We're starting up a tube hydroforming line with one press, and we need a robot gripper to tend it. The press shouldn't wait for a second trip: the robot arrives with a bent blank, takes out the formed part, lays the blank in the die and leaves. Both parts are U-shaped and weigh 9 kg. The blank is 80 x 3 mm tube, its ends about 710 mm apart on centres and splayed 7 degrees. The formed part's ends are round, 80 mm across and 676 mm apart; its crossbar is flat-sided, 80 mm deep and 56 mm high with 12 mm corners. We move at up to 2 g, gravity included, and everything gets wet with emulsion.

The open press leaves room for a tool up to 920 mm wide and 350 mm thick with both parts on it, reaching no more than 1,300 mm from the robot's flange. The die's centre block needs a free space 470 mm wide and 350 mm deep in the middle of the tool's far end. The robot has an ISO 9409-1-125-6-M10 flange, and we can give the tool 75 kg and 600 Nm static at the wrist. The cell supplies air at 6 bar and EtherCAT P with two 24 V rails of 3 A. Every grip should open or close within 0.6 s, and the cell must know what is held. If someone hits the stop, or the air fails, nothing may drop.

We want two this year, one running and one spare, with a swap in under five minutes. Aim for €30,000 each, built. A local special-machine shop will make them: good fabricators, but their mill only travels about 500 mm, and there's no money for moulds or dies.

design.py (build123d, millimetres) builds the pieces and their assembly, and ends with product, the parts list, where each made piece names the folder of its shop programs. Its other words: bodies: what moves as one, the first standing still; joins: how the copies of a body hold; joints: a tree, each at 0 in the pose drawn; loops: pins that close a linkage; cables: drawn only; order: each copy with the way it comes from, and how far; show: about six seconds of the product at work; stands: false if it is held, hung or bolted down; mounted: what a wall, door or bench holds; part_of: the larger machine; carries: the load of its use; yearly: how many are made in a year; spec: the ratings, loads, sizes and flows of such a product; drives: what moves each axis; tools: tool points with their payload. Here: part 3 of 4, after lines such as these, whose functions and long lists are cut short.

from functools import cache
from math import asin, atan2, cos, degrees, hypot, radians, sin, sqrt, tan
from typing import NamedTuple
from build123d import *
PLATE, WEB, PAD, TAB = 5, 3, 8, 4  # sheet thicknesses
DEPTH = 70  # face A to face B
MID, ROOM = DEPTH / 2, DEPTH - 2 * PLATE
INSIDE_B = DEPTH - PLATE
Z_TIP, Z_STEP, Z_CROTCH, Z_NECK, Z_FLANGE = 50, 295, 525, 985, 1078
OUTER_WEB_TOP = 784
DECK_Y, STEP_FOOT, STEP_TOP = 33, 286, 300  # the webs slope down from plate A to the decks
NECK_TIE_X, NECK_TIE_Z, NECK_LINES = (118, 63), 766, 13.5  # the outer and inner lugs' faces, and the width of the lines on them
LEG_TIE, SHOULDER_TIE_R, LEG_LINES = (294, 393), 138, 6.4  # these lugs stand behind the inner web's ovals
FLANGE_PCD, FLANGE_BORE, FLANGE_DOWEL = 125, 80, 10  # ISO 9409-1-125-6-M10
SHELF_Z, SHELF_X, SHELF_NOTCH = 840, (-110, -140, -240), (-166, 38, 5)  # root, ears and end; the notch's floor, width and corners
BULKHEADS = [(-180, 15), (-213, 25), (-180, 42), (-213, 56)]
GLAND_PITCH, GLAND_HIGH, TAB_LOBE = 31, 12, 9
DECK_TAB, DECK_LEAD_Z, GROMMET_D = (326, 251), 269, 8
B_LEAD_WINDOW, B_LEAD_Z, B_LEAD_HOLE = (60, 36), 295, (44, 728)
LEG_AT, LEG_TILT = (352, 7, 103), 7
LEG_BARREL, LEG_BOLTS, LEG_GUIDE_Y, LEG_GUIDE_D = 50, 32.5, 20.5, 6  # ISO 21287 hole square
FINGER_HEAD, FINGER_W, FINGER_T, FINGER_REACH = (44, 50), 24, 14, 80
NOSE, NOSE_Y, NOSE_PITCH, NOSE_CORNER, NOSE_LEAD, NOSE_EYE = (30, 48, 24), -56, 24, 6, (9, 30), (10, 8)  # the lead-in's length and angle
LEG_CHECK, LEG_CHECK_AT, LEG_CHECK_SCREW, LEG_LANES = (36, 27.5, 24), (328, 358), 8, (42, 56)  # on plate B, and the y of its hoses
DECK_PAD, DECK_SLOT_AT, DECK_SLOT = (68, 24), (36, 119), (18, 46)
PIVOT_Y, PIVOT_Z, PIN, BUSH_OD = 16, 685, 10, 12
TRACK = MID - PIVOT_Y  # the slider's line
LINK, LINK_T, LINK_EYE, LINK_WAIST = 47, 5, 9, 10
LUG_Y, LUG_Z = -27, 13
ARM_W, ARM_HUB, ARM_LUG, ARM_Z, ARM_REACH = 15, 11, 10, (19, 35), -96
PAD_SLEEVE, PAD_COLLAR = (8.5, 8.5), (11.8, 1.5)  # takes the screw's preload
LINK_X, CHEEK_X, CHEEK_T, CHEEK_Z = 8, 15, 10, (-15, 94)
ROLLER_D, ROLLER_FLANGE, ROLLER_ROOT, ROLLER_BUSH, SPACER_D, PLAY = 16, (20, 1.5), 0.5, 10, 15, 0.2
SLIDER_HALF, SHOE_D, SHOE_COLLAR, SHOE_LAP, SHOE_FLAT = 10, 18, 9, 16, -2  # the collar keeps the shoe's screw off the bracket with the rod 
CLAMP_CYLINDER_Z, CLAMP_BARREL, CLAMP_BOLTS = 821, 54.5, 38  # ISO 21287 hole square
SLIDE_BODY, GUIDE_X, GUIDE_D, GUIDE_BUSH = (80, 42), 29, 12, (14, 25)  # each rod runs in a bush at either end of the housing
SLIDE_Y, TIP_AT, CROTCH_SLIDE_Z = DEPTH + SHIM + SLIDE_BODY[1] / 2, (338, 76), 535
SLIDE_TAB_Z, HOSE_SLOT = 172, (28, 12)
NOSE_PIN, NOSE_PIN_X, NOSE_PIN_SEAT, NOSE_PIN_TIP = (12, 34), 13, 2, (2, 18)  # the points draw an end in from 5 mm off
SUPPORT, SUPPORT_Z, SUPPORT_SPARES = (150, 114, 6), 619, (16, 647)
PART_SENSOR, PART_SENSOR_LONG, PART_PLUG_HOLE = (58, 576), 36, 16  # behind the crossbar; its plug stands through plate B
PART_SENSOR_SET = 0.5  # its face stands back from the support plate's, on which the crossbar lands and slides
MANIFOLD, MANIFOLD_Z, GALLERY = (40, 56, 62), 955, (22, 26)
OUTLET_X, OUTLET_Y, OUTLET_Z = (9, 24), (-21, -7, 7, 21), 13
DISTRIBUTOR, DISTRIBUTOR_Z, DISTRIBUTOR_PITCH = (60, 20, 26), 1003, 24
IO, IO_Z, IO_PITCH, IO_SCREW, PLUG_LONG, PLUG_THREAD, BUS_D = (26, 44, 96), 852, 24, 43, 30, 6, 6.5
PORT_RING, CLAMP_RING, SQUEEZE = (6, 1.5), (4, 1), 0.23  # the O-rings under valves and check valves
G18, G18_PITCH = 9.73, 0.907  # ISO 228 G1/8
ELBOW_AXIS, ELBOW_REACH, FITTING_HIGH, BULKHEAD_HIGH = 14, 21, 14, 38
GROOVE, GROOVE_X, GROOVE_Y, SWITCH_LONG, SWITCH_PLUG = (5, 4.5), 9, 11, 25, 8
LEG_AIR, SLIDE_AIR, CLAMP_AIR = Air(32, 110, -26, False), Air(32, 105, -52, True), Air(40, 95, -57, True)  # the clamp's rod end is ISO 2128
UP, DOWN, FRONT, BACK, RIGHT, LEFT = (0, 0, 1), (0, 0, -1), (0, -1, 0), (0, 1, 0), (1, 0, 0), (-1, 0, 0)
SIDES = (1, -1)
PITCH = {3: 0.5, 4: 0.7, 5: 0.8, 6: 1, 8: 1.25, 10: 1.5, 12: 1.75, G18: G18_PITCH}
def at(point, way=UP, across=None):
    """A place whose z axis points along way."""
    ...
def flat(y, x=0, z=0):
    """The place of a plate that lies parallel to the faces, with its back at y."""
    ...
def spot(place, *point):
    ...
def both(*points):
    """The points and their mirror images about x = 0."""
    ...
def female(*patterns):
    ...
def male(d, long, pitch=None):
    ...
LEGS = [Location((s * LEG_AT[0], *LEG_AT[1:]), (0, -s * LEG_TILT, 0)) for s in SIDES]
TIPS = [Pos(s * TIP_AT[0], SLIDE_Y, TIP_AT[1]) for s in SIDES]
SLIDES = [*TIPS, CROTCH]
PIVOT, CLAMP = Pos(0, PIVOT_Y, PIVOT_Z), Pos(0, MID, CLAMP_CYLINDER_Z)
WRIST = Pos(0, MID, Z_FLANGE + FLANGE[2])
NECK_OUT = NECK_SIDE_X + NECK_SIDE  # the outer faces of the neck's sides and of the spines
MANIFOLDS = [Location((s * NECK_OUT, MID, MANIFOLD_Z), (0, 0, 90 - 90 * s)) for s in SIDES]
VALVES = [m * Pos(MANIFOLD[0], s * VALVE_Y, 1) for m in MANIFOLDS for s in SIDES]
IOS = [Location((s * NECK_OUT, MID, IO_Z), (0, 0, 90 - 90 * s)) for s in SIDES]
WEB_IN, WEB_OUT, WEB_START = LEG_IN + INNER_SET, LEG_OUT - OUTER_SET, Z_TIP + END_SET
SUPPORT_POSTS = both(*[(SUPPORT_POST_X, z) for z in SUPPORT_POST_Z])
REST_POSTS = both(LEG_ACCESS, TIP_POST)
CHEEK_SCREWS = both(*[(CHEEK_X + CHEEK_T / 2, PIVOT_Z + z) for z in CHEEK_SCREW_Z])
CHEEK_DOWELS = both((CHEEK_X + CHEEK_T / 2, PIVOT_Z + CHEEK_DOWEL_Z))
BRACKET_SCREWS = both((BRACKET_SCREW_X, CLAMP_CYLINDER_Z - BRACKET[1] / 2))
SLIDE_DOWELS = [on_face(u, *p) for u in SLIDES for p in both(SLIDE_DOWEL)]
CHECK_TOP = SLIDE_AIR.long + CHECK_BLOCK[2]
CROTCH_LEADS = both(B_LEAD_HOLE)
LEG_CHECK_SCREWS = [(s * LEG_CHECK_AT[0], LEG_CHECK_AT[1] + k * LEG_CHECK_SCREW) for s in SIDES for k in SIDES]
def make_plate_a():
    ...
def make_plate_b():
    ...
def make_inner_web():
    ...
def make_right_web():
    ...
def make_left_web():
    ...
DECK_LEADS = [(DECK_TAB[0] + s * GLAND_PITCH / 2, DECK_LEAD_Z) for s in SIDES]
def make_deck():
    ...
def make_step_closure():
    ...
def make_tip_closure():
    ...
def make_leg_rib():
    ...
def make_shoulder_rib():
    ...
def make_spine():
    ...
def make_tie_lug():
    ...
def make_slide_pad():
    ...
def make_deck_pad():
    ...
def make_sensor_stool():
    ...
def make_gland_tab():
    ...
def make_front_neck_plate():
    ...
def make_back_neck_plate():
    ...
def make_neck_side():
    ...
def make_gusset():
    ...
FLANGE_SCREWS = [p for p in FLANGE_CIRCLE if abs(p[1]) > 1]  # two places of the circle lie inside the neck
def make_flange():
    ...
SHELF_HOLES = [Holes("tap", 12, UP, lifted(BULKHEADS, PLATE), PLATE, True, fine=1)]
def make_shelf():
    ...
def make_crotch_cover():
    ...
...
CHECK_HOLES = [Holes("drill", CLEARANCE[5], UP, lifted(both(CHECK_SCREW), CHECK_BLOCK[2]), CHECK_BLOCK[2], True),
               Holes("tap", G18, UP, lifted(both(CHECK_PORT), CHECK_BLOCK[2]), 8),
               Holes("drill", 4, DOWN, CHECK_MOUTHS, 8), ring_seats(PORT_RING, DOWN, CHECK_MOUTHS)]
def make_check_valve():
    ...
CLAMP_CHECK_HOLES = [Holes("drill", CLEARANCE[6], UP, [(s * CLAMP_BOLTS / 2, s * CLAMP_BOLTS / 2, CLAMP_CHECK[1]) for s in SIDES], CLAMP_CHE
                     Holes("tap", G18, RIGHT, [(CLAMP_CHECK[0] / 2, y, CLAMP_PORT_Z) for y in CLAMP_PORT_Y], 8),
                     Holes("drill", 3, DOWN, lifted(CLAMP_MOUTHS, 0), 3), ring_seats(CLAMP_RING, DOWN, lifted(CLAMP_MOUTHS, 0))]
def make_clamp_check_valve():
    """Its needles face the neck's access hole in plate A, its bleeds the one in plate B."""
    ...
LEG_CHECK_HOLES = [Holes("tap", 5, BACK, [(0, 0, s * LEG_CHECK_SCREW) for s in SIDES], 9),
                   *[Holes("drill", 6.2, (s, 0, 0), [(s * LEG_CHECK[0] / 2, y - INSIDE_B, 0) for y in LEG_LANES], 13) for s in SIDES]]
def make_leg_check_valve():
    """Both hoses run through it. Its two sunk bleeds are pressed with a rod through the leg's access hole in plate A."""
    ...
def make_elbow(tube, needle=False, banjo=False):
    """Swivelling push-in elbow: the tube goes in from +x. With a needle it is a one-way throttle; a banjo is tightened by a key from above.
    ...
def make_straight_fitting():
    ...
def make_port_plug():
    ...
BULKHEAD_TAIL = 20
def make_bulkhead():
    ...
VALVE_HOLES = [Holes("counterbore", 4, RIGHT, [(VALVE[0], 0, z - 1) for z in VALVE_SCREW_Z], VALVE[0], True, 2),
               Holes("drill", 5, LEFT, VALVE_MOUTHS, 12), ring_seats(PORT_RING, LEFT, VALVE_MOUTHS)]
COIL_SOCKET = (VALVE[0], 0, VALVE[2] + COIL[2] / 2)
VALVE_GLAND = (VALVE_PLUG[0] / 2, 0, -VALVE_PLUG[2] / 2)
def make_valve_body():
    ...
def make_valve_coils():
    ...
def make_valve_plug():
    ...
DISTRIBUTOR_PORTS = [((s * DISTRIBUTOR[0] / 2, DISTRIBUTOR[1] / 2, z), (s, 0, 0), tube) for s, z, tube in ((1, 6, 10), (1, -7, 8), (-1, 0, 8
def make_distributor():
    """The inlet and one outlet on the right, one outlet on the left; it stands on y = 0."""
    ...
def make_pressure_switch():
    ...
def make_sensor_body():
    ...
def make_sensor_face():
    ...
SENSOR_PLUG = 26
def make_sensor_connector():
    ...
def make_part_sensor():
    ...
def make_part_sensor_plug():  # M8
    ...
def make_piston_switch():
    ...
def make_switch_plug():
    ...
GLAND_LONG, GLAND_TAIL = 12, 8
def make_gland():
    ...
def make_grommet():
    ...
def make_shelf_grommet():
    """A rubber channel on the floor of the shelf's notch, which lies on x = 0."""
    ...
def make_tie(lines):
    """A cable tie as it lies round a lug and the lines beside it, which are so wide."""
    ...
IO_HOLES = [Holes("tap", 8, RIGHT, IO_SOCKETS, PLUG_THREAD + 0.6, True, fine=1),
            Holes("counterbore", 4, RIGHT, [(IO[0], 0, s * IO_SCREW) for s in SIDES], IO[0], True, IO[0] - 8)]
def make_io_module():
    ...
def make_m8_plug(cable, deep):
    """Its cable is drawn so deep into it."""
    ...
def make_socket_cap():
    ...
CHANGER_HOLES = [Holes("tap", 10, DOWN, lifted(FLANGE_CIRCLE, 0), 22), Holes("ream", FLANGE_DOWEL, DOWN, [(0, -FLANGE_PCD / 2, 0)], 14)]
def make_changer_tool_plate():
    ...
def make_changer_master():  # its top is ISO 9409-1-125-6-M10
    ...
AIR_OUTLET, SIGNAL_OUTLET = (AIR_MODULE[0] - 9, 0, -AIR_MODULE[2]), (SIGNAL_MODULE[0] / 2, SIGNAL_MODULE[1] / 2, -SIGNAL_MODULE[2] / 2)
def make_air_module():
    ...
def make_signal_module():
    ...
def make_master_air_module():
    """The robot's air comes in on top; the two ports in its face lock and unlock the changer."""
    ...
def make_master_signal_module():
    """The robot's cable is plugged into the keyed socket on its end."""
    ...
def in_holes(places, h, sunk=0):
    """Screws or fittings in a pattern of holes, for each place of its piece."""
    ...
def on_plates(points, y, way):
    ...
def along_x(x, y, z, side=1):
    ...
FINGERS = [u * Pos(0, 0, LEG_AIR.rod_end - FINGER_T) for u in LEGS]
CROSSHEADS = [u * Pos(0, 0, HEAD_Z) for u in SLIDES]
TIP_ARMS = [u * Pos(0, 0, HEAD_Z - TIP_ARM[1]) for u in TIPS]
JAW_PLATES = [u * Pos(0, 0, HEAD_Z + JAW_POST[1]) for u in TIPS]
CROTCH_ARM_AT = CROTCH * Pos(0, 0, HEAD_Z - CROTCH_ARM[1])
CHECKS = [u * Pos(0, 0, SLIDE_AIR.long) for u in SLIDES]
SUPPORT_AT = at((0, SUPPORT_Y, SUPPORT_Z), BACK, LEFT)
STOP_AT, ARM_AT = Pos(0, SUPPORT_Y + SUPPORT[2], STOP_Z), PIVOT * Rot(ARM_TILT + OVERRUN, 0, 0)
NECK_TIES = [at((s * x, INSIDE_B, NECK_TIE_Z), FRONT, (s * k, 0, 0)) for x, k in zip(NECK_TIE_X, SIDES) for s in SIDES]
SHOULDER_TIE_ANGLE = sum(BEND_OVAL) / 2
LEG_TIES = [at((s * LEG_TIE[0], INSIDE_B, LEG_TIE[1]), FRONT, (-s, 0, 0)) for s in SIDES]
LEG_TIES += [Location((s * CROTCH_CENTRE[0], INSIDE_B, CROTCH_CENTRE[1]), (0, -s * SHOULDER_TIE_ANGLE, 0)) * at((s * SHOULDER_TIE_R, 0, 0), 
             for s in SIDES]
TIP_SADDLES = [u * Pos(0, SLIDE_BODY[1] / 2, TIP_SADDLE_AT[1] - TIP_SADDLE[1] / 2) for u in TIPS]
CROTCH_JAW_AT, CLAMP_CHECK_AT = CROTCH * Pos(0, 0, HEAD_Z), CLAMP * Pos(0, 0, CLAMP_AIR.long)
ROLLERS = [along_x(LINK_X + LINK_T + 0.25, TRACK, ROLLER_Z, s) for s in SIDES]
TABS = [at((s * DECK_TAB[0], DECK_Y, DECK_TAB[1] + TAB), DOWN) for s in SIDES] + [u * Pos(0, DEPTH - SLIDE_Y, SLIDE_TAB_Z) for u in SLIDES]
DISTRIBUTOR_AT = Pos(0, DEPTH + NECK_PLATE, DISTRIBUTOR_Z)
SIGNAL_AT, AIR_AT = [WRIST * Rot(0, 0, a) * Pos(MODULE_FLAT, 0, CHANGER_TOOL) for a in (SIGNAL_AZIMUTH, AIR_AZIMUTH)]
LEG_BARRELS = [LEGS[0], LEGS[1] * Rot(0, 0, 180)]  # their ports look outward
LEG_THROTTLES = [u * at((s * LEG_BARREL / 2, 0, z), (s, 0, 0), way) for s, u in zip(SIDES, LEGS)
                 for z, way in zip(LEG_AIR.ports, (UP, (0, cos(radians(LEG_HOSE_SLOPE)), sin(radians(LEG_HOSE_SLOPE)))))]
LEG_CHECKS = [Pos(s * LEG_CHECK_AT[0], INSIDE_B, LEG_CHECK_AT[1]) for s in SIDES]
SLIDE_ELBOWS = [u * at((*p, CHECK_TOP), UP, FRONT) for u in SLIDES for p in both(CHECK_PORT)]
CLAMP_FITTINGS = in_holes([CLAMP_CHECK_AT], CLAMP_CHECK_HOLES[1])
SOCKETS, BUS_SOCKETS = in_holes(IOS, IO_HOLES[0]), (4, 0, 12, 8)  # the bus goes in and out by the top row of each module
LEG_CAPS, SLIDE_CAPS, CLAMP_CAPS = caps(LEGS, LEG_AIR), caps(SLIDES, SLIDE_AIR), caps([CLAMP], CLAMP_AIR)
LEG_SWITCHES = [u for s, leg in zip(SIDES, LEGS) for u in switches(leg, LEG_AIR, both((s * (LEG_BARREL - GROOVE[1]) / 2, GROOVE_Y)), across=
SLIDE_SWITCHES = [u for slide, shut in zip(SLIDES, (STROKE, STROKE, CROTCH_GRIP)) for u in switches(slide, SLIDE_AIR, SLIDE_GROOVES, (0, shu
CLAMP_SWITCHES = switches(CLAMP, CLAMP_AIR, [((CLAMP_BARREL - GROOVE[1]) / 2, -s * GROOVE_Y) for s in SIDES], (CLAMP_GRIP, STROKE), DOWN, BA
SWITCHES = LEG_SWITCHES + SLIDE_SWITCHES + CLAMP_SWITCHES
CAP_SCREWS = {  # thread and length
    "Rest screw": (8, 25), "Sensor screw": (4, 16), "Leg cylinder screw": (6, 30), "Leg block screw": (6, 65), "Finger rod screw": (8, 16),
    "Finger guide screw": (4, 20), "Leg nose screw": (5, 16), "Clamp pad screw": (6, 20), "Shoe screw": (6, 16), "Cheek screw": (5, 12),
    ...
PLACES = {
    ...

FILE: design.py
    "Finger rod screw": in_holes(FINGERS, FINGER_HOLES[0]),
    "Finger guide screw": in_holes(FINGERS, FINGER_HOLES[1]),
    "Leg nose": [u * Pos(0, NOSE_Y, FINGER_T) for u in FINGERS],
    "Leg nose screw": in_holes(FINGERS, FINGER_HOLES[2]),
    "Leg barrel": LEG_BARRELS,
    "Leg guide rod": [u * Pos(*p, LEG_AIR.rod_end) for u in LEGS for p in LEG_GUIDES],
    "Clamp arm": [ARM_AT],
    "Clamp pad": [ARM_AT],
    "Pad sleeve": [ARM_AT * at((0, ARM_REACH - PAD_SLEEVE[1], ARM_MID), BACK)],
    "Clamp pad screw": [ARM_AT * at((0, ARM_REACH - PAD_SLEEVE[1], ARM_MID), FRONT)],
    "Toggle link": [PIVOT * at((x, LUG_Y, LUG_Z), RIGHT, (0, TRACK - LUG_Y, ROLLER_Z - LUG_Z)) for x in (LINK_X, -LINK_X - LINK_T)],
    "Clamp cheek": [PIVOT * Pos(s * (CHEEK_X + CHEEK_T / 2), 0, 0) for s in SIDES],
    "Toggle slider": [PIVOT],
    "Rod shoe": [PIVOT * Pos(0, TRACK, ROD_END)],
    "Shoe screw": [PIVOT * at((0, TRACK - SLIDER_HALF, LAP_Z), FRONT)],
    "Toggle roller": ROLLERS,
    "Roller bush": [u * Pos(0, 0, ROLLER_LONG - ROLLER_BUSH - 0.5) for u in ROLLERS],
    "Pivot spacer": [along_x(ARM_W / 2 + PLAY / 2, 0, 0, s) for s in SIDES],
    "Toggle bush": [along_x(-ARM_W / 2, y, z) for y, z in ((0, 0), (LUG_Y, LUG_Z), (TRACK, ROLLER_Z))],
    "Toggle pin": [along_x(-CHEEK_X - CHEEK_T, y, z) for y, z in ((0, 0), (TRACK, ROLLER_Z))],
    "Lug pin": [along_x(-LINK_X - LINK_T, LUG_Y, LUG_Z)],
    "Cheek screw": on_plates(CHEEK_SCREWS, DEPTH, BACK),
    "Cheek dowel": on_plates(CHEEK_DOWELS, DEPTH, FRONT),
    "Cylinder bracket": [CLAMP],
    "Clamp cylinder screw": in_holes([CLAMP], BRACKET_HOLES[1]),
    "Bracket screw": on_plates(BRACKET_SCREWS, DEPTH, BACK),
    "Clamp barrel": [CLAMP],
    "Clamp check valve": [CLAMP_CHECK_AT],
    "Clamp check screw": in_holes([CLAMP_CHECK_AT], CLAMP_CHECK_HOLES[0]),
    "Clamp check ring": in_holes([CLAMP_CHECK_AT], CLAMP_CHECK_HOLES[3]),
    "Slide housing": SLIDES,
    "Slide shim": [u * flat(-SLIDE_BODY[1] / 2) for u in SLIDES],
    "Guide bush": [u * Pos(s * GUIDE_X, 0, z) for u in SLIDES for s in SIDES for z in (0, SLIDE_AIR.long - GUIDE_BUSH[1])],
    "Guide rod": [u * Pos(s * GUIDE_X, 0, SLIDE_AIR.rod_end) for u in SLIDES for s in SIDES],
    "Crosshead": CROSSHEADS,
    "Crosshead rod screw": in_holes(CROSSHEADS, CROSSHEAD_HOLES[0]),
    "Crosshead guide screw": in_holes(CROSSHEADS, CROSSHEAD_HOLES[1]),
    "Slide screw": in_holes(SLIDES, SLIDE_HOLES[0]),
    "Slide dowel": on_plates(SLIDE_DOWELS, INSIDE_B, BACK),
    "Head dowel": in_holes(CROSSHEADS, CROSSHEAD_HOLES[3], 6),
    "Tip arm": TIP_ARMS,
    "Tip arm screw": in_holes(TIP_ARMS, TIP_ARM_HOLES[0]),
    "Jaw post": [u * Pos(*p, HEAD_Z) for u in TIPS for p in JAW_POSTS],
    "Jaw post screw": in_holes(TIP_ARMS, TIP_ARM_HOLES[2]),
    "Jaw plate": JAW_PLATES,

    "Nose pin": in_holes(JAW_PLATES, JAW_PLATE_HOLES[2], NOSE_PIN_SEAT),
    "Nose pin screw": [u * at((*p, 0), DOWN) for u in JAW_PLATES for p in NOSE_PINS],
    "Tip saddle": TIP_SADDLES,
    "Tip saddle screw": in_holes(TIP_SADDLES, TIP_SADDLE_HOLES[0]),
    "Crotch arm": [CROTCH_ARM_AT],
    "Crotch arm screw": in_holes([CROTCH_ARM_AT], CROTCH_ARM_HOLES[0]),
    "Crotch jaw": [CROTCH_JAW_AT],
    "Crotch jaw screw": in_holes([CROTCH_ARM_AT], CROTCH_ARM_HOLES[2]),
    "Support plate": [SUPPORT_AT],
    "Support post": on_plates(SUPPORT_POSTS, DEPTH, BACK),
    "Support post screw": on_plates(SUPPORT_POSTS, INSIDE_B, FRONT),
    "Support plate screw": in_holes([SUPPORT_AT], SUPPORT_HOLES[0]),
    "Crossbar stop": [STOP_AT],
    "Stop screw": in_holes([STOP_AT], STOP_HOLES[0]),
    "Part sensor": on_plates([PART_SENSOR], SUPPORT_Y + SUPPORT[2] - PART_SENSOR_SET, FRONT),
    "Part sensor plug": on_plates([PART_SENSOR], SUPPORT_Y + SUPPORT[2] - PART_SENSOR_SET - PART_SENSOR_LONG, FRONT),
    "Sensor nut": on_plates([PART_SENSOR], SUPPORT_Y, FRONT),
    "Rest post": on_plates(REST_POSTS, DEPTH, BACK),
    "Rest post screw": in_holes(on_plates(REST_POSTS, DEPTH, BACK), REST_POST_HOLES[0]),
    "Check valve": CHECKS,
    "Check valve screw": in_holes(CHECKS, CHECK_HOLES[0]),
    "Check valve ring": in_holes(CHECKS, CHECK_HOLES[3]),
    "Throttle": LEG_THROTTLES,
    "Leg check valve": LEG_CHECKS,
    "Leg check screw": on_plates(LEG_CHECK_SCREWS, DEPTH, BACK),
    "Slide elbow": SLIDE_ELBOWS,
    "Piston switch": SWITCHES,
    "Switch plug": SWITCHES,
    "Gland": [u * at((s * GLAND_PITCH / 2, GLAND_HIGH, TAB * (k < 2)), UP if k < 2 else DOWN) for k, u in enumerate(TABS) for s in SIDES],
    "Grommet": on_plates(both(*DECK_LEADS), DECK_Y, FRONT) + on_plates(CROTCH_LEADS, DEPTH, BACK),
    "Shelf grommet": [Pos(SHELF_NOTCH[0], MID, SHELF_Z + PLATE / 2)],
    "Neck tie": NECK_TIES,
    "Cable tie": LEG_TIES,
    "Manifold": MANIFOLDS,
    "Manifold screw": in_holes(MANIFOLDS, MANIFOLD_HOLES[6]),
    "Valve body": VALVES,
    "Valve coils": VALVES,
    "Valve ring": in_holes(VALVES, VALVE_HOLES[2]),
    "Valve screw": in_holes(VALVES, VALVE_HOLES[0]),
    "Valve plug": [u * Pos(*COIL_SOCKET) for u in VALVES],
    "Straight fitting": in_holes(MANIFOLDS, MANIFOLD_HOLES[2]) + CLAMP_FITTINGS,
    "Supply elbow": [u * at(MANIFOLD_HOLES[1].points[0], UP, (0, s, 0)) for s, u in zip(SIDES, MANIFOLDS)],
    "Port plug": in_holes(MANIFOLDS[:1], MANIFOLD_HOLES[0]),
    "Pressure switch": in_holes(MANIFOLDS[1:], MANIFOLD_HOLES[0]),
    "Bulkhead": in_holes([Pos(0, 0, SHELF_Z)], SHELF_HOLES[0]),
    "Distributor": [DISTRIBUTOR_AT],
    "Distributor screw": [DISTRIBUTOR_AT * at((s * DISTRIBUTOR_PITCH / 2, DISTRIBUTOR[1], 0), BACK) for s in SIDES],
    "Fieldbus module": IOS,
    "Module screw": in_holes(IOS, IO_HOLES[1]),
    "M8 plug": [u for k, u in enumerate(SOCKETS) if k not in BUS_SOCKETS],
    "Bus plug": [SOCKETS[k] for k in BUS_SOCKETS[:3]],
    "Socket cap": [SOCKETS[BUS_SOCKETS[3]]],
    "Changer tool plate": [WRIST],
    "Changer master": [WRIST],
    "Signal module": [SIGNAL_AT],
    "Air module": [AIR_AT],
    "Master signal module": [SIGNAL_AT],
    "Master air module": [AIR_AT],
    "Flange screw": [at((x, MID + y, Z_FLANGE), DOWN) for x, y in FLANGE_SCREWS],
    "Flange dowel": [Pos(0, MID - FLANGE_PCD / 2, Z_FLANGE + 1)],
}
for unit, places, (front, rear) in (("Leg", LEGS, LEG_CAPS), ("Slide", SLIDES, SLIDE_CAPS), ("Clamp", [CLAMP], CLAMP_CAPS)):
    PLACES |= {f"{unit} {part}": places for part in ("piston", "piston seal", "piston magnet", "wear band")}
    PLACES |= {f"{unit} front cap": front, f"{unit} rod seal": front, f"{unit} rear cap": rear,
               f"{unit} cap seal": front + rear, f"{unit} circlip": front + rear}


def placed(name, shape):
    return [place * shape for place in PLACES[name]]


def every(*names):
    return [f"{name}-{k + 1}" for name in names for k in range(len(PLACES[name]))]


def share(k, of, *names):
    """The copies that belong to the k-th of several like units."""
    return [f"{name}-{k * (n := len(PLACES[name]) // of) + i + 1}" for name in names for i in range(len(PLACES[name]) // of)]


if __name__ == "__main__":
    assembly = Compound(children=[
        *placed("Plate B", make_plate_b()),  # Plate B
        *placed("Plate A", make_plate_a()),  # Plate A
        *placed("Inner web", make_inner_web()),  # Inner web
        *placed("Right web", make_right_web()),  # Right web
        *placed("Left web", make_left_web()),  # Left web
        *placed("Deck", make_deck()),  # Deck
        *placed("Step closure", make_step_closure()),  # Step closure
        *placed("Tip closure", make_tip_closure()),  # Tip closure
        *placed("Leg rib", make_leg_rib()),  # Leg rib
        *placed("Shoulder rib", make_shoulder_rib()),  # Shoulder rib
        *placed("Spine", make_spine()),  # Spine
        *placed("Tie lug", make_tie_lug()),  # Tie lug
        *placed("Slide pad", make_slide_pad()),  # Slide pad
        *placed("Deck pad", make_deck_pad()),  # Deck pad
        *placed("Sensor stool", make_sensor_stool()),  # Sensor stool
        *placed("Gland tab", make_gland_tab()),  # Gland tab
        *placed("Front neck plate", make_front_neck_plate()),  # Front neck plate
        *placed("Back neck plate", make_back_neck_plate()),  # Back neck plate
        *placed("Neck side", make_neck_side()),  # Neck side
        *placed("Gusset", make_gusset()),  # Gusset
        *placed("Flange", make_flange()),  # Flange
        *placed("Shelf", make_shelf()),  # Shelf
        *placed("Crotch cover", make_crotch_cover()),  # Crotch cover
        *placed("Cover screw", make_button_screw()),  # Cover screw
        *placed("Label plate", make_label_plate()),  # Label plate
        *placed("Name plate", make_name_plate()),  # Name plate
        *placed("Sensor tag", make_sensor_tag()),  # Sensor tag
        *placed("Rest", make_rest()),  # Rest
        *placed("Rest shim", make_rest_shim()),  # Rest shim
        *placed("Rest screw", make_cap_screw(*CAP_SCREWS["Rest screw"])),  # Rest screw
        *placed("Rest dowel", make_dowel(6, 16)),  # Rest dowel
        *placed("Sensor body", make_sensor_body()),  # Sensor body
        *placed("Sensor face", make_sensor_face()),  # Sensor face
        *placed("Sensor connector", make_sensor_connector()),  # Sensor connector
        *placed("Sensor screw", make_cap_screw(*CAP_SCREWS["Sensor screw"])),  # Sensor screw
        *placed("Leg block", make_leg_block()),  # Leg block
        *placed("Leg cylinder screw", make_cap_screw(*CAP_SCREWS["Leg cylinder screw"])),  # Leg cylinder screw
        *placed("Leg shim", make_leg_shim()),  # Leg shim
        *placed("Leg saddle", make_leg_saddle()),  # Leg saddle
        *placed("Leg block screw", make_cap_screw(*CAP_SCREWS["Leg block screw"])),  # Leg block screw
        *placed("Leg dowel", make_dowel(5, 12)),  # Leg dowel
        *placed("Leg pad", make_leg_pad()),  # Leg pad
        *placed("Leg pad screw", make_flat_screw(3, 10)),  # Leg pad screw
        *placed("Leg finger", make_leg_finger()),  # Leg finger
        *placed("Finger rod screw", make_cap_screw(*CAP_SCREWS["Finger rod screw"])),  # Finger rod screw
        *placed("Finger guide screw", make_cap_screw(*CAP_SCREWS["Finger guide screw"])),  # Finger guide screw
        *placed("Leg nose", make_leg_nose()),  # Leg nose
        *placed("Leg nose screw", make_cap_screw(*CAP_SCREWS["Leg nose screw"])),  # Leg nose screw
        *placed("Leg barrel", make_leg_barrel()),  # Leg barrel
        *placed("Leg guide rod", make_leg_guide_rod()),  # Leg guide rod
        *placed("Clamp arm", make_clamp_arm()),  # Clamp arm
        *placed("Clamp pad", make_clamp_pad()),  # Clamp pad
        *placed("Pad sleeve", make_pad_sleeve()),  # Pad sleeve
        *placed("Clamp pad screw", make_cap_screw(*CAP_SCREWS["Clamp pad screw"])),  # Clamp pad screw
        *placed("Toggle link", make_toggle_link()),  # Toggle link
        *placed("Clamp cheek", make_clamp_cheek()),  # Clamp cheek
        *placed("Toggle slider", make_toggle_slider()),  # Toggle slider
        *placed("Rod shoe", make_rod_shoe()),  # Rod shoe
        *placed("Shoe screw", make_cap_screw(*CAP_SCREWS["Shoe screw"])),  # Shoe screw
        *placed("Toggle roller", make_toggle_roller()),  # Toggle roller
        *placed("Roller bush", make_bush(ROLLER_BUSH)),  # Roller bush
        *placed("Pivot spacer", make_pivot_spacer()),  # Pivot spacer
        *placed("Toggle bush", make_bush(ARM_W)),  # Toggle bush
        *placed("Toggle pin", make_dowel(PIN, 2 * (CHEEK_X + CHEEK_T))),  # Toggle pin
        *placed("Lug pin", make_dowel(PIN, 2 * (LINK_X + LINK_T))),  # Lug pin
        *placed("Cheek screw", make_cap_screw(*CAP_SCREWS["Cheek screw"])),  # Cheek screw
        *placed("Cheek dowel", make_dowel(5, 12)),  # Cheek dowel
        *placed("Cylinder bracket", make_cylinder_bracket()),  # Cylinder bracket
        *placed("Clamp cylinder screw", make_cap_screw(*CAP_SCREWS["Clamp cylinder screw"])),  # Clamp cylinder screw
        *placed("Bracket screw", make_cap_screw(*CAP_SCREWS["Bracket screw"])),  # Bracket screw
        *placed("Clamp barrel", make_clamp_barrel()),  # Clamp barrel
        *placed("Clamp check valve", make_clamp_check_valve()),  # Clamp check valve
        *placed("Clamp check screw", make_cap_screw(*CAP_SCREWS["Clamp check screw"])),  # Clamp check screw
        *placed("Clamp check ring", make_port_ring(CLAMP_RING)),  # Clamp check ring
        *placed("Slide housing", make_slide_housing()),  # Slide housing
        *placed("Slide shim", make_slide_shim()),  # Slide shim
        *placed("Guide bush", make_guide_bush()),  # Guide bush
        *placed("Guide rod", make_guide_rod()),  # Guide rod
        *placed("Crosshead", make_crosshead()),  # Crosshead
        *placed("Crosshead rod screw", make_cap_screw(*CAP_SCREWS["Crosshead rod screw"])),  # Crosshead rod screw
        *placed("Crosshead guide screw", make_cap_screw(*CAP_SCREWS["Crosshead guide screw"])),  # Crosshead guide screw
        *placed("Slide screw", make_cap_screw(*CAP_SCREWS["Slide screw"])),  # Slide screw
        *placed("Slide dowel", make_dowel(6, 12)),  # Slide dowel
        *placed("Head dowel", make_dowel(4, 12)),  # Head dowel
        *placed("Tip arm", make_tip_arm()),  # Tip arm
        *placed("Tip arm screw", make_cap_screw(*CAP_SCREWS["Tip arm screw"])),  # Tip arm screw
        *placed("Jaw post", make_jaw_post()),  # Jaw post
        *placed("Jaw post screw", make_cap_screw(*CAP_SCREWS["Jaw post screw"])),  # Jaw post screw
        *placed("Jaw plate", make_jaw_plate()),  # Jaw plate
        *placed("Nose pin", make_nose_pin()),  # Nose pin
        *placed("Nose pin screw", make_cap_screw(*CAP_SCREWS["Nose pin screw"])),  # Nose pin screw
        *placed("Tip saddle", make_tip_saddle()),  # Tip saddle
        *placed("Tip saddle screw", make_cap_screw(*CAP_SCREWS["Tip saddle screw"])),  # Tip saddle screw
        *placed("Crotch arm", make_crotch_arm()),  # Crotch arm
        *placed("Crotch arm screw", make_cap_screw(*CAP_SCREWS["Crotch arm screw"])),  # Crotch arm screw
        *placed("Crotch jaw", make_crotch_jaw()),  # Crotch jaw
        *placed("Crotch jaw screw", make_cap_screw(*CAP_SCREWS["Crotch jaw screw"])),  # Crotch jaw screw
        *placed("Support plate", make_support_plate()),  # Support plate
        *placed("Support post", make_support_post()),  # Support post
        *placed("Support post screw", make_cap_screw(*CAP_SCREWS["Support post screw"])),  # Support post screw
        *placed("Support plate screw", make_flat_screw(6, 16)),  # Support plate screw
        *placed("Crossbar stop", make_crossbar_stop()),  # Crossbar stop
        *placed("Stop screw", make_flat_screw(6, 12)),  # Stop screw
        *placed("Part sensor", make_part_sensor()),  # Part sensor
        *placed("Part sensor plug", make_part_sensor_plug()),  # Part sensor plug
        *placed("Sensor nut", make_sensor_nut()),  # Sensor nut
        *placed("Rest post", make_rest_post()),  # Rest post
        *placed("Rest post screw", make_cap_screw(*CAP_SCREWS["Rest post screw"])),  # Rest post screw
        *placed("Check valve", make_check_valve()),  # Check valve
        *placed("Check valve screw", make_cap_screw(*CAP_SCREWS["Check valve screw"])),  # Check valve screw
        *placed("Check valve ring", make_port_ring(PORT_RING)),  # Check valve ring
        *placed("Throttle", make_elbow(6, needle=True)),  # Throttle
        *placed("Leg check valve", make_leg_check_valve()),  # Leg check valve
        *placed("Leg check screw", make_cap_screw(*CAP_SCREWS["Leg check screw"])),  # Leg check screw
        *placed("Slide elbow", make_elbow(6, banjo=True)),  # Slide elbow
        *placed("Piston switch", make_piston_switch()),  # Piston switch
        *placed("Switch plug", make_switch_plug()),  # Switch plug
        *placed("Gland", make_gland()),  # Gland
        *placed("Grommet", make_grommet()),  # Grommet
        *placed("Shelf grommet", make_shelf_grommet()),  # Shelf grommet
        *placed("Neck tie", make_tie(NECK_LINES)),  # Neck tie
        *placed("Cable tie", make_tie(LEG_LINES)),  # Cable tie
        *placed("Manifold", make_manifold()),  # Manifold
        *placed("Manifold screw", make_cap_screw(*CAP_SCREWS["Manifold screw"])),  # Manifold screw
        *placed("Valve body", make_valve_body()),  # Valve body
        *placed("Valve coils", make_valve_coils()),  # Valve coils
        *placed("Valve ring", make_port_ring(PORT_RING)),  # Valve ring
        *placed("Valve screw", make_cap_screw(*CAP_SCREWS["Valve screw"])),  # Valve screw
        *placed("Valve plug", make_valve_plug()),  # Valve plug
        *placed("Straight fitting", make_straight_fitting()),  # Straight fitting
        *placed("Supply elbow", make_elbow(8)),  # Supply elbow
        *placed("Port plug", make_port_plug()),  # Port plug
        *placed("Pressure switch", make_pressure_switch()),  # Pressure switch
        *placed("Bulkhead", make_bulkhead()),  # Bulkhead
        *placed("Distributor", make_distributor()),  # Distributor
        *placed("Distributor screw", make_cap_screw(*CAP_SCREWS["Distributor screw"])),  # Distributor screw
        *placed("Fieldbus module", make_io_module()),  # Fieldbus module
        *placed("Module screw", make_cap_screw(*CAP_SCREWS["Module screw"])),  # Module screw
        *placed("M8 plug", make_m8_plug(6.2, 6)),  # M8 plug
        *placed("Bus plug", make_m8_plug(BUS_D + 0.1, PLUG_LONG + PLUG_THREAD)),  # Bus plug
        *placed("Socket cap", make_socket_cap()),  # Socket cap
        *placed("Changer tool plate", make_changer_tool_plate()),  # Changer tool plate
        *placed("Changer master", make_changer_master()),  # Changer master
        *placed("Signal module", make_signal_module()),  # Signal module
        *placed("Air module", make_air_module()),  # Air module
        *placed("Master signal module", make_master_signal_module()),  # Master signal module
        *placed("Master air module", make_master_air_module()),  # Master air module
        *placed("Flange screw", make_cap_screw(*CAP_SCREWS["Flange screw"])),  # Flange screw
        *placed("Flange dowel", make_dowel(FLANGE_DOWEL, 24)),  # Flange dowel
        *placed("Leg piston", make_piston(LEG_AIR)),  # Leg piston
        *placed("Leg piston seal", make_piston_ring(LEG_AIR, "seal")),  # Leg piston seal
        *placed("Leg piston magnet", make_piston_ring(LEG_AIR, "magnet")),  # Leg piston magnet
        *placed("Leg wear band", make_piston_ring(LEG_AIR, "band")),  # Leg wear band
        *placed("Leg front cap", make_front_cap(LEG_AIR)),  # Leg front cap
        *placed("Leg rod seal", make_rod_seal()),  # Leg rod seal
        *placed("Leg rear cap", make_rear_cap(LEG_AIR)),  # Leg rear cap
        *placed("Leg cap seal", make_cap_seal(LEG_AIR)),  # Leg cap seal
        *placed("Leg circlip", make_circlip(LEG_AIR)),  # Leg circlip
        *placed("Slide piston", make_piston(SLIDE_AIR)),  # Slide piston
        *placed("Slide piston seal", make_piston_ring(SLIDE_AIR, "seal")),  # Slide piston seal
        *placed("Slide piston magnet", make_piston_ring(SLIDE_AIR, "magnet")),  # Slide piston magnet
        *placed("Slide wear band", make_piston_ring(SLIDE_AIR, "band")),  # Slide wear band
        *placed("Slide front cap", make_front_cap(SLIDE_AIR)),  # Slide front cap
        *placed("Slide rod seal", make_rod_seal()),  # Slide rod seal
        *placed("Slide rear cap", make_rear_cap(SLIDE_AIR)),  # Slide rear cap
        *placed("Slide cap seal", make_cap_seal(SLIDE_AIR)),  # Slide cap seal
        *placed("Slide circlip", make_circlip(SLIDE_AIR)),  # Slide circlip
        *placed("Clamp piston", make_piston(CLAMP_AIR)),  # Clamp piston
        *placed("Clamp piston seal", make_piston_ring(CLAMP_AIR, "seal")),  # Clamp piston seal
        *placed("Clamp piston magnet", make_piston_ring(CLAMP_AIR, "magnet")),  # Clamp piston magnet
        *placed("Clamp wear band", make_piston_ring(CLAMP_AIR, "band")),  # Clamp wear band
        *placed("Clamp front cap", make_front_cap(CLAMP_AIR)),  # Clamp front cap
        *placed("Clamp rod seal", make_rod_seal()),  # Clamp rod seal
        *placed("Clamp rear cap", make_rear_cap(CLAMP_AIR)),  # Clamp rear cap
        *placed("Clamp cap seal", make_cap_seal(CLAMP_AIR)),  # Clamp cap seal
        *placed("Clamp circlip", make_circlip(CLAMP_AIR)),  # Clamp circlip
    ])


# ================================================================ hoses and cables
BLACK, BLUE, GREY = "black rubber", "#7f95c4 plastic", "#b4b8c4 plastic"
BEND = 3.2  # radius in diameters
TIP_LANES, LEAD_LANES, COLUMNS = (18, 26), (46.7, 49.8), [MID - s * IO_PITCH / 2 for s in SIDES]  # the y of each pair
# Down the neck, the leads of three rows of plugs nest inside one another: x out by the plugs, z over the web's end, and x at the outer tie.
RISER_X, OVER_Z, DROP_X = (154.6, 151.3, 148), (789.5, 793, 796.5), (129.5, 124.5, 119.5)
INSIDE_X, SLOT_Z, TIP_DROP_X, BUS_X, VALVE_X = (52.6, 59.6), (922, 913), 128, (159, 127), (155.5, 161)
PARTING_Z, SHOULDER_X, LINK_Z, CROSSING_Z = NECK_TIE_Z - 26, 142, 615, 562  # under the ties the lines part round the key's way to the rests' screws
LEG_LINES_X, TIED = LEG_TIE[0] - LEG_LINES / 2, Vector(spot(LEG_TIES[2], LEG_LINES / 2, 0, 0)[::2])
TIED_WAY = Vector(0, -1).rotate(Axis.Z, SHOULDER_TIE_ANGLE)
TRUNK = [tuple(TIED + TIED_WAY * run)[:2] for run in (-75, (LEG_LINES_X - TIED.X) / TIED_WAY.X)] + [(LEG_LINES_X, LEG_CHECK_AT[1])]
BUS_LOOP = [(-104, -40, 1150), (6, -88, 1150), (-62, -60, 1068), (20, -50, 1012), (150, -24, 988), (BUS_X[0], -20, 915)]  # round the wrist and across the neck
SUPPLY_LOOP = [(-158, 165, 1037), (-151, 115, 1083), (-150, 76, 1087)]  # over the left valves
cables = []


def lead(d, finish, *points, loose=False):
    """A line along straight runs joined by bends; a loose one bends as widely as its runs allow."""
    p = [Vector(q) for q in points]
    ways = [(b - a).normalized() for a, b in zip(p, p[1:])]
    runs = [0, *[BEND * d * tan(radians(u.get_angle(v)) / 2) for u, v in zip(ways, ways[1:])], 0]
    spare = [(b - a).length - s - t for a, b, s, t in zip(p, p[1:], runs, runs[1:])]
    through = [(p[0], ways[0])]
    for k in range(1, len(p) - 1):
        run = runs[k] + loose * 0.45 * min(spare[k - 1:k + 1])
        if run > 0.5:
            through += [(p[k] - ways[k - 1] * run, ways[k - 1]), (p[k] + ways[k] * run, ways[k])]
    through.append((p[-1], ways[-1]))
    cables.append({"d": d, "finish": finish, "through": [["frame", [round(v, 2) for v in q], [round(v, 3) for v in way]] for q, way in through]})


def leaving(place, point, way, run):
    """A line's end, and the corner that lies a straight run out from it."""
    return [spot(place, *point), spot(place, *(Vector(point) + Vector(way) * run))]


def from_distributor(port, run):
    return leaving(DISTRIBUTOR_AT, *DISTRIBUTOR_PORTS[port][:2], run)


def into_elbow(place, run):
    return leaving(place, (ELBOW_REACH - 2, 0, ELBOW_AXIS), RIGHT, run + 2)[::-1]


def out_of_fitting(place, run):
    return leaving(place, (0, 0, FITTING_HIGH - 2), UP, run + 2)


def out_of_switch(place, run):
    return leaving(place, (0, 0, SWITCH_LONG / 2 + SWITCH_PLUG), UP, run)


def handed(side, *points):
    return [(side * x, y, z) for x, y, z in points]


def into_socket(side, y, row, x, end=PLUG_LONG - 2):
    """The way into a module's plug, in one of four rows from the top."""
    z = IO_Z + (1.5 - row) * IO_PITCH
    return handed(side, (x, y, z), (NECK_OUT + IO[0] + end, y, z))


def beside(column, k):
    """The y of one of the two leads in a plug."""
    return COLUMNS[column] - SIDES[k] * 1.55


def from_outlet(side, y, column, z):
    """Down from a manifold's fitting."""
    x = side * (NECK_OUT + OUTLET_X[column])
    return [(x, y, MANIFOLD_Z - FITTING_HIGH + 2), (x, y, z)]


def trunk(side, y, out=0):
    """Past the shoulder's tie and down through the leg's rib, so far outside the hoses."""
    return handed(side, *[(x + out, y, z + 0.4 * out) for x, z in TRUNK])


def outward(side, x, y, rise=0):
    """From the neck's outer tie to the shoulder's rib."""
    return handed(side, (x, y, PARTING_Z), (x + SHOULDER_X - TIP_DROP_X, y, LINK_Z + rise))


def up_the_neck(side, k, row):
    """From the outer tie into a plug of the back column."""
    x, z, y = RISER_X[row - 1], OVER_Z[row - 1], LEAD_LANES[k]
    return [*handed(side, (DROP_X[row - 1], y, z), (x, y, z)), *into_socket(side, beside(1, k), row, x)]


def up_the_leg(side, k, row, out):
    y = LEAD_LANES[k]
    return [*trunk(side, y, out)[::-1], *outward(side, DROP_X[row - 1], y, 2.5 * out)[::-1], *up_the_neck(side, k, row)]


def under_the_module(side, k, x):
    """From x, through the spine's lower slot and into the lowest plug of the front column."""
    y, z = beside(0, k), OVER_Z[2]
    return [*handed(side, (x, y, z), (RISER_X[2], y, z)), *into_socket(side, y, 3, RISER_X[2])]


def from_slide_switch(slide, k, z):
    """Up the groove, past the check valve and the elbows and through the gland, to the height z."""
    (groove, y), gland, turn = SLIDE_GROOVES[k], SIDES[k] * GLAND_PITCH / 2, SLIDE_TAB_Z - GLAND_LONG - 14
    corners = (groove, y, SLIDE_AIR.long + 4), (gland, y, CHECK_TOP), (gland, y, turn), (gland, DEPTH + GLAND_HIGH - SLIDE_Y, turn)
    way = [spot(SLIDES[slide], *p) for p in corners]
    return [out_of_switch(SLIDE_SWITCHES[2 * slide + k], 0)[0], *way, (*way[-1][:2], z)]


def lay_supply():
    x = NECK_OUT + GALLERY[0] - 8
    lead(10, BLACK, *leaving(AIR_AT, AIR_OUTLET, DOWN, 24), (108, 130, 1024), *from_distributor(0, 30)[::-1], loose=True)
    lead(8, BLACK, *from_distributor(1, 16), (x + 16, 128, 992), *into_elbow(PLACES["Supply elbow"][0], 10), loose=True)
    lead(8, BLACK, *from_distributor(2, 43), *SUPPLY_LOOP, *into_elbow(PLACES["Supply elbow"][1], 27), loose=True)
    lead(BUS_D, BLACK, *leaving(SIGNAL_AT, SIGNAL_OUTLET, BACK, 40), *BUS_LOOP, *into_socket(1, COLUMNS[0], 0, BUS_X[0], PLUG_LONG),
         into_socket(1, COLUMNS[0], 0, BUS_X[0], -PLUG_THREAD)[1], loose=True)
    down = [(BUS_X[0], MID, OUTER_WEB_TOP + 24), (BUS_X[1], MID, OUTER_WEB_TOP - 4), (BUS_X[1], MID, LINK_Z)]
    plug = into_socket(1, COLUMNS[1], 0, BUS_X[0], -PLUG_THREAD)
    lead(BUS_D, GREY, *plug[::-1], *down, *handed(-1, *down[::-1], *plug))


def lay_clamp(k):
    """One port and one switch, to the right manifold and module."""
    lead(6, BLUE, *from_outlet(1, MID + OUTLET_Y[k], 0, CLAMP_FITTINGS[k].position.Z), *out_of_fitting(CLAMP_FITTINGS[k], 6)[::-1])
    x, start = CLAMP_BARREL / 2 + 9 + 5 * k, out_of_switch(CLAMP_SWITCHES[k], 6)
    lead(3, BLACK, *start, (x, start[1][1], start[1][2] - 12), *under_the_module(1, k, x))


def lay_crotch(k):
    """One port and one switch, to the left manifold and module; the right switch's lead crosses behind the clamp's rod."""
    y, x, z, elbow = LEG_LANES[k], -INSIDE_X[0], LINK_Z + 13 + 8 * k, into_elbow(SLIDE_ELBOWS[4 + k], 22)
    lane = elbow[0][1] - 9 * (1 - k)
    lead(6, BLUE, *from_outlet(-1, y, 0, SLOT_Z[0]), (x, y, SLOT_Z[0]), (x, y, PARTING_Z), (x, lane, PIVOT_Z), (x, lane, z), (*elbow[0][:2], z), *elbow)
    x, z, y, tie, over, behind = SIDES[k] * B_LEAD_HOLE[0], B_LEAD_HOLE[1], LEAD_LANES[k], -INSIDE_X[1], OVER_Z[2], LEG_LANES[1] - 1
    way = ([(x, behind, z), (x, behind, over), (-CHEEK_X, behind, over), (-x, y, over), (tie + 3, y, over)],
           [(x, y, z), (tie, y, PARTING_Z + 14), (tie, y, over)])[k]
    lead(3, BLACK, *from_slide_switch(2, k, z), (x, DEPTH + GLAND_HIGH, z), *way, *under_the_module(-1, k, NECK_OUT + 16 + 4 * k))

def lay_leg_hose(j, k):
    """From the right manifold down inside the spine to the check valve, and on from there; the left pair crosses under the clamp."""
    side, x, y, column = SIDES[j], INSIDE_X[1 - j], LEG_LANES[1 - k], 1 - j
    down = ([(104, y, LINK_Z + 10), (SHOULDER_X, y, LINK_Z - 5)], [(76, y, PIVOT_Z - 15), (76, y, CROSSING_Z)])[j]
    slot = [spot(LEGS[j], side * (LEG_BARREL / 2 + ELBOW_AXIS), y - LEG_AT[1], DECK_SLOT_AT[1] + 15)][k:]
    inlet, outlet = (spot(LEG_CHECKS[j], end * (LEG_CHECK[0] / 2 - 2), y - INSIDE_B, 0) for end in (-side, side))
    lead(6, BLUE, *from_outlet(1, y, column, SLOT_Z[column]), (x, y, SLOT_Z[column]), (x, y, PARTING_Z), *down, *trunk(side, y), inlet)
    lead(6, BLUE, outlet, *[(side * (WEB_OUT - 26), y, z) for z in (LEG_CHECK_AT[1], STEP_TOP)], *slot,
         *into_elbow(LEG_THROTTLES[2 * j + k], (33, 21.5)[k]))


def lay_tip_hose(j, k):
    """From the left manifold to the shelf, and on from there; the right pair crosses under the clamp."""
    side, (x, y), lane, row, z = SIDES[j], BULKHEADS[2 * k + 1 - j], TIP_LANES[k], MID + OUTLET_Y[k], SLOT_Z[j]
    lead(6, BLACK, *from_outlet(-1, row, 1 - j, z), (SHELF_X[1] + 6, row, z), *[(x + 44, row + 14 * k, z + 6)][j:], (x, y, z + 12 - 6 * j),
         (x, y, SHELF_Z + PLATE + BULKHEAD_HIGH - 2))
    inside, over, rib = -TIP_DROP_X, OUTER_WEB_TOP + 7, TRUNK[2][0]
    down = ([(-94, y, 700), (-84, lane, 640), (-84, lane, CROSSING_Z)], [(-SHOULDER_X, y, 700), (-SHOULDER_X, lane, LINK_Z)])[j]
    lead(6, BLUE, (x, y, SHELF_Z + PLATE - BULKHEAD_TAIL + 2), (x, y, over), (inside, y, over), (inside, y, PARTING_Z), *down, *trunk(side, lane),
         *handed(side, (rib, lane + 27, STEP_TOP + 14), (rib, lane + 27, STEP_FOOT - 21)), *into_elbow(SLIDE_ELBOWS[2 * j + k], 27 - 7 * k))


def lay_leads(j, k):
    """One switch each of a leg unit and a tip slide, and one valve."""
    side, y, over, switch = SIDES[j], LEAD_LANES[k], DECK_Y - GLAND_HIGH, LEG_SWITCHES[2 * j + (j ^ k)]
    x, groove = side * DECK_TAB[0] + SIDES[k] * GLAND_PITCH / 2, spot(LEGS[j], SIDES[k] * (LEG_BARREL - GROOVE[1]) / 2, GROOVE_Y, LEG_AIR.long + 7)
    lead(3, BLACK, out_of_switch(switch, 0)[0], groove, (x, over, DECK_TAB[1] - 19), (x, over, DECK_LEAD_Z), (x, y, DECK_LEAD_Z), *up_the_leg(side, k, 3, -1.6))
    start = from_slide_switch(j, k, B_LEAD_Z)
    lead(3, BLACK, *start, (start[-1][0], y, B_LEAD_Z), *up_the_leg(side, k, 2, 1.6))
    x, y, z = spot(PLACES["Valve plug"][2 * j + (1 - k + j) % 2], *VALVE_GLAND)
    lead(5, BLACK, (x, y, z - 8), (x, y, MANIFOLD_Z + 9), (side * VALVE_X[k], COLUMNS[0], MANIFOLD_Z - 20 - 6 * k),
         *into_socket(side, COLUMNS[0], 1 + k, VALVE_X[k]))


def lay_sensors():
    x, y = DROP_X[0], LEAD_LANES[1]
    for side, plug in zip(SIDES, PLACES["Sensor connector"]):
        lead(3, BLACK, *leaving(plug, (0, 0, SENSOR_PLUG), UP, 14), (side * LEG_LINES_X, y, LINK_Z - 36),
             *outward(side, x, y, 12)[::-1], *up_the_neck(side, 1, 1))
    y, start = LEAD_LANES[0], spot(PLACES["Part sensor plug"][0], 0, 0, SENSOR_PLUG)
    lead(3, BLACK, start, (start[0], y, start[2]), (96, y, LINK_Z - 18), (96, y, PIVOT_Z),
         (x, LEG_LANES[0], PARTING_Z), *up_the_neck(1, 0, 1))
    x, z = -RISER_X[2], IO_Z + IO_PITCH + 3  # between the two upper rows
    lead(3, BLACK, *leaving(PLACES["Pressure switch"][0], (0, 0, 34), UP, 12), (x, -30, SLOT_Z[0]), (x, -8, z), (x, COLUMNS[0] + 7, z),
         *into_socket(-1, beside(1, 0), 1, -x), loose=True)


lay_supply()
lay_sensors()
for port in (0, 1):
    lay_clamp(port)
    lay_crotch(port)
    for limb in (0, 1):
        lay_leg_hose(limb, port)
        lay_tip_hose(limb, port)
        lay_leads(limb, port)


# ================================================================ the product
def made(name, material, finish):
    return {name: {"folder": name.lower().replace(" ", "_"), "material": material, "finish": finish}}


def bought(what, material, finish, grams, threads=()):
    return {"bought": what, "material": material, "finish": finish, "grams": grams, **({"threads": threads} if threads else {})}


FRAME_STEEL, YELLOW = "structural steel S355", "#f2b705 paint"
ALU, TOUGH, BLACK_POM = "aluminium 6061-T6", "alloy steel 42CrMo4", "acetal (POM)"
WELDED = ["Plate B", "Plate A", "Inner web", "Right web", "Left web", "Deck", "Step closure", "Tip closure", "Leg rib", "Shoulder rib", "Spine", "Tie lug",
          "Slide pad", "Deck pad", "Gland tab", "Front neck plate", "Back neck plate", "Neck side", "Gusset", "Flange", "Shelf"]
pieces = {}
for names, material, finish in (
        (WELDED, FRAME_STEEL, YELLOW), (["Sensor stool"], "mild steel S235", YELLOW),
        (["Rest", "Crotch jaw", "Tip saddle", "Leg pad", "Crotch cover"], BLACK_POM, "#161414 plastic"),
        (["Label plate", "Name plate", "Sensor tag"], "aluminium 5052-H32", "aluminium"),
        (["Leg block", "Tip arm", "Crotch arm", "Cylinder bracket", "Manifold"], ALU, "aluminium"),
        (["Rest shim", "Leg shim", "Slide shim", "Support plate"], "stainless steel 304", "stainless steel"), (["Crossbar stop"], "mild steel S235", "nickel"),
        (["Leg finger", "Leg nose", "Leg saddle", "Jaw plate", "Nose pin", "Toggle link", "Toggle slider", "Rod shoe"], TOUGH, "nickel"),
        (["Clamp cheek"], "wear steel 450 HB", "nickel"),
        (["Clamp arm"], TOUGH, "#c8955a paint"), (["Clamp pad"], "phenolic laminate", "#c08d72 plastic"),
        (["Jaw post", "Support post", "Rest post", "Pad sleeve"], "stainless steel 303", "stainless steel"),
        (["Toggle roller"], "stainless steel 420", "ground steel"), (["Pivot spacer"], "phosphor bronze", "bronze")):
    for name in names:
        pieces |= made(name, material, finish)
pieces["Support plate"]["threads"] = female(*SUPPORT_HOLES)
pieces["Rod shoe"]["threads"] = [{"male": True, "d": SHOE_THREAD, "pitch": PITCH[SHOE_THREAD], "from": [0, 0, SHOE_NECK[1]], "to": [0, 0, SHOE_STUD]}]
pieces |= {name: {"bought": f"ISO4762 M{d}x{long}", "finish": "zinc steel" if d < 10 else "blackened steel"} for name, (d, long) in CAP_SCREWS.items()}
pieces |= {name: {"bought": what} for name, what in {
    "Cover screw": "ISO7380 M3x6", "Stop screw": "ISO10642 M6x12", "Leg pad screw": "ISO10642 M3x10", "Support plate screw": "ISO10642 M6x16",
    "Sensor nut": "ISO4035 M12x1", "Rest dowel": "ISO2338 6x16",
    "Leg dowel": "ISO2338 5x12", "Cheek dowel": "ISO2338 5x12", "Slide dowel": "ISO2338 6x12", "Head dowel": "ISO2338 4x12",
    "Flange dowel": "ISO2338 10x24"}.items()}

LEG_UNIT = "compact air cylinder 32 x 50 with guide rods and rod extension, magnetic piston, G1/8, 10 bar"
SLIDE_UNIT = "guided air cylinder 32 x 50, four plain bushes, foot mounting, magnetic piston, 10 bar"
CLAMP_UNIT = "compact air cylinder 40 x 50, both ports in the rear face, magnetic piston, 10 bar"
CHANGER = "robot tool changer 210 mm, 150 kg, ISO 9409-1-125-6-M10, with air and signal modules"
VALVE_UNIT = "pneumatic solenoid valve 5/3, exhaust centre, for a sub-base, 24 V DC, two coils of 2 W, silenced exhausts, with port rings"
CHECK_UNIT = "pilot-operated double check valve with cylinder-side throttles, flanged, G1/8, with manual bleeds and port rings, 10 bar"
CLAMP_CHECK_UNIT = "pilot-operated double check valve with cylinder-side throttles, end flange 38, G1/8, with manual bleeds and port rings, 10 bar"
SWITCH_UNIT = "magnetic cylinder switch for a groove, with clamp screw and keyed plug-in lead, 24 V DC, PNP"
BUSH = "self-lubricating polymer plain bush 10 x 12 x {}, bore E10, 80 MPa"
CUBE = "inductive cube sensor 40 x 40, flush, 20 mm range, 24 V DC, PNP, with M12 connector"
BARREL_SENSOR = "inductive barrel sensor M12x1, flush, 6 mm range, 24 V DC, PNP, with M8 connector"
MOVING_PARTS, FIXED_PARTS = ("piston", "piston seal", "piston magnet", "wear band"), ("front cap", "rod seal", "rear cap", "cap seal", "circlip")
for unit, what, air, piston in (("Leg", LEG_UNIT, LEG_AIR, 120), ("Slide", SLIDE_UNIT, SLIDE_AIR, 95), ("Clamp", CLAMP_UNIT, CLAMP_AIR, 105)):
    pieces |= {f"{unit} piston": bought(what, "stainless steel", "chrome", piston, female(rod_thread(air))),
               f"{unit} piston seal": bought(what, "rubber NBR", "black rubber", 1.4), f"{unit} piston magnet": bought(what, "ferrite", "dark grey plastic", 5),
               f"{unit} wear band": bought(what, "pom", "white plastic", 0.9), f"{unit} rod seal": bought(what, "rubber NBR", "green plastic", 0.7),
               f"{unit} front cap": bought(what, "aluminium", "aluminium", 32), f"{unit} cap seal": bought(what, "rubber NBR", "black rubber", 0.3),
               f"{unit} rear cap": bought(what, "aluminium", "aluminium", 22),
               f"{unit} circlip": bought(what, "spring steel", "blackened steel", 3)}
pieces |= {
    "Leg barrel": bought(LEG_UNIT, "aluminium", "#e2e0e4 paint", 430, female(*LEG_BARREL_HOLES)),
    "Leg guide rod": bought(LEG_UNIT, "stainless steel", "chrome", 27, female(*LEG_GUIDE_HOLES)),
    "Clamp barrel": bought(CLAMP_UNIT, "aluminium", "aluminium", 400, female(*CLAMP_BARREL_HOLES)),
    "Slide housing": bought(SLIDE_UNIT, "aluminium", "aluminium", 640, female(*SLIDE_HOLES)),
    "Guide bush": bought(SLIDE_UNIT, "sintered bronze", "bronze", 8),
    "Guide rod": bought(SLIDE_UNIT, "steel", "chrome", 136, female(*GUIDE_HOLES)),
    "Crosshead": bought(SLIDE_UNIT, "steel", "nickel", 240, female(*CROSSHEAD_HOLES)),
    "Crosshead rod screw": bought(SLIDE_UNIT, "steel", "blackened steel", 13, male(*CAP_SCREWS["Crosshead rod screw"])),
    "Crosshead guide screw": bought(SLIDE_UNIT, "steel", "blackened steel", 7, male(*CAP_SCREWS["Crosshead guide screw"])),
    "Toggle bush": bought(BUSH.format(ARM_W), "fibre-filled bearing polyamide", "dark grey plastic", 0.7),
    "Roller bush": bought(BUSH.format(ROLLER_BUSH), "fibre-filled bearing polyamide", "dark grey plastic", 0.5),
    "Toggle pin": bought("hardened dowel pin 10 m6 x 50, stainless C1, ISO 8734", "hardened stainless steel 420, 52 HRC", "ground steel", 31),
    "Lug pin": bought("hardened dowel pin 10 m6 x 26, stainless C1, ISO 8734", "hardened stainless steel 420, 52 HRC", "ground steel", 16),
    "Check valve": bought(CHECK_UNIT, "aluminium", "aluminium", 100, female(*CHECK_HOLES)),
    "Check valve ring": bought(CHECK_UNIT, "rubber NBR", "black rubber", 0.05),
    "Clamp check valve": bought(CLAMP_CHECK_UNIT, "aluminium", "aluminium", 175, female(*CLAMP_CHECK_HOLES)),
    "Clamp check ring": bought(CLAMP_CHECK_UNIT, "rubber NBR", "black rubber", 0.02),
    "Leg check valve": bought("pilot-operated double check valve, in line, 6 mm push-in, with manual bleeds, 10 bar", "aluminium", "aluminium", 60,
                              female(*LEG_CHECK_HOLES)),
    "Throttle": bought("one-way flow control elbow G1/8, 6 mm tube, swivelling, 10 bar", "brass", "nickel", 22, male(G18, 6)),
    "Slide elbow": bought("banjo elbow G1/8 for 6 mm tube, inside hexagon, 10 bar", "brass", "nickel", 16, male(G18, 6)),
    "Supply elbow": bought("swivel elbow G1/8 for 8 mm tube, 10 bar", "brass", "black plastic", 16, male(G18, 6)),
    "Straight fitting": bought("round push-in stud G1/8, 6 mm tube, inside hexagon, 10 bar", "brass", "nickel", 11, male(G18, 6)),
    "Port plug": bought("blanking plug G1/8 with sealing ring", "brass", "nickel", 7, male(G18, 6)),
    "Bulkhead": bought("brass bulkhead union M12x1, 6 mm tube, 10 bar", "brass", "brass", 52, male(12, BULKHEAD_TAIL, 1)),
    "Distributor": bought("air distributor block, inlet 10 mm, two outlets 8 mm, push-in, 10 bar", "brass", "nickel", 90),
    "Pressure switch": bought("pressure switch G1/8, 1 to 10 bar, 24 V DC, with cable", "brass", "black plastic", 45, male(G18, 6)),
    "Valve body": bought(VALVE_UNIT, "pom", "#2a62a8 plastic", 95),
    "Valve ring": bought(VALVE_UNIT, "rubber NBR", "black rubber", 0.05),
    "Valve coils": bought(VALVE_UNIT, "pa6 over copper", "black plastic", 110),
    "Valve plug": bought("keyed valve connector for two coils, 24 V DC, with diodes and LED", "pa6", "black plastic", 28),
    "Sensor body": bought(CUBE, "pbt", "#2a2a2c plastic", 110),
    "Sensor face": bought(CUBE, "pbt", "#ff5f24 plastic", 22),
    "Sensor connector": bought(CUBE, "brass", "nickel", 14),
    "Part sensor": bought(BARREL_SENSOR, "brass", "nickel", 24,
                          [{"male": True, "d": 12, "pitch": 1, "from": [0, 0, 0], "to": [0, 0, PART_SENSOR_LONG]}]),
    "Part sensor plug": bought(BARREL_SENSOR, "tpu", "black plastic", 4),
    "Piston switch": bought(SWITCH_UNIT, "pa6", "black plastic", 2),
    "Switch plug": bought(SWITCH_UNIT, "pa6", "black plastic", 0.4),
    "Gland": bought("miniature cable gland M8x1 with split insert, for 2 to 3.5 mm cable", "pa6", "black plastic", 2, male(8, GLAND_TAIL, 1)),
    "Grommet": bought("push-in rubber grommet 8 x 5 for 5 mm plate", "rubber NBR", "black rubber", 0.5),
    "Shelf grommet": bought("self-adhesive rubber edge grommet for 5 mm plate, 28 long", "rubber NBR", "black rubber", 0.4),
    "Neck tie": bought("cable tie 200 x 4.8", "pa6", "black plastic", 1.2),
    "Cable tie": bought("cable tie 200 x 4.8", "pa6", "black plastic", 1),
    "Bus plug": bought("keyed M8 plug, P-coded, 4 poles and shield, 3 A, moulded on the EtherCAT P cable", "tpu", "black plastic", 7, male(8, PLUG_THREAD, 1)),
    "Socket cap": bought("sealing cap M8", "pa6", "black plastic", 1, male(8, PLUG_THREAD, 1)),
    "Fieldbus module": bought("EtherCAT P I/O module IP67, two 24 V DC rails of 3 A, 12 channels as inputs or 0.5 A outputs, M8", "pa6", "#3a3a3e plastic", 220,
                              female(*IO_HOLES)),
    "M8 plug": bought("keyed M8 plug, 4 poles, 3 A, moulded on one or two leads", "tpu", "black plastic", 6, male(8, PLUG_THREAD, 1)),
    "Changer tool plate": bought(CHANGER, "aluminium", "#18181b paint", 3300, female(*CHANGER_HOLES)),
    "Changer master": bought(CHANGER, "aluminium", "#18181b paint", 4400),
    "Signal module": bought(CHANGER, "aluminium", "aluminium", 150),
    "Air module": bought(CHANGER, "aluminium", "aluminium", 150),
    "Master signal module": bought(CHANGER, "aluminium", "#18181b paint", 130),
    "Master air module": bought(CHANGER, "aluminium", "#18181b paint", 110),
}


def cylinder(unit, k, of, moving):
    """The fixed or the moving copies of one bought cylinder."""
    names = share(k, of, *[f"{unit} {part}" for part in (MOVING_PARTS if moving else FIXED_PARTS[:3])])
    return names if moving else names + [f"{unit} {part}-{k + 1 + i * of}" for part in FIXED_PARTS[3:] for i in (0, 1)]


SLIDE_RAM = ("Guide rod", "Crosshead", "Crosshead rod screw", "Crosshead guide screw")
TIP_HEAD = ("Tip arm", "Tip arm screw", "Jaw post", "Jaw post screw", "Jaw plate", "Nose pin", "Nose pin screw")
CROTCH_HEAD = ("Crotch arm", "Crotch arm screw", "Crotch jaw", "Crotch jaw screw")
FINGER = ("Leg guide rod", "Leg finger", "Finger rod screw", "Finger guide screw", "Leg nose", "Leg nose screw")
HANDS, SWITCH = ("right", "left"), ("Piston switch", "Switch plug")
bodies = {"frame": ["Plate B-1"],
          "clamp arm": every("Clamp arm", "Clamp pad", "Pad sleeve", "Clamp pad screw") + ["Toggle bush-1", "Toggle bush-2"],
          "toggle links": every("Toggle link", "Lug pin") + ["Toggle pin-2"],
          "clamp slider": every("Toggle slider", "Rod shoe", "Shoe screw") + ["Toggle bush-3"] + cylinder("Clamp", 0, 1, True),
          "crotch head": cylinder("Slide", 2, 3, True) + share(2, 3, *SLIDE_RAM, "Head dowel") + every(*CROTCH_HEAD)}
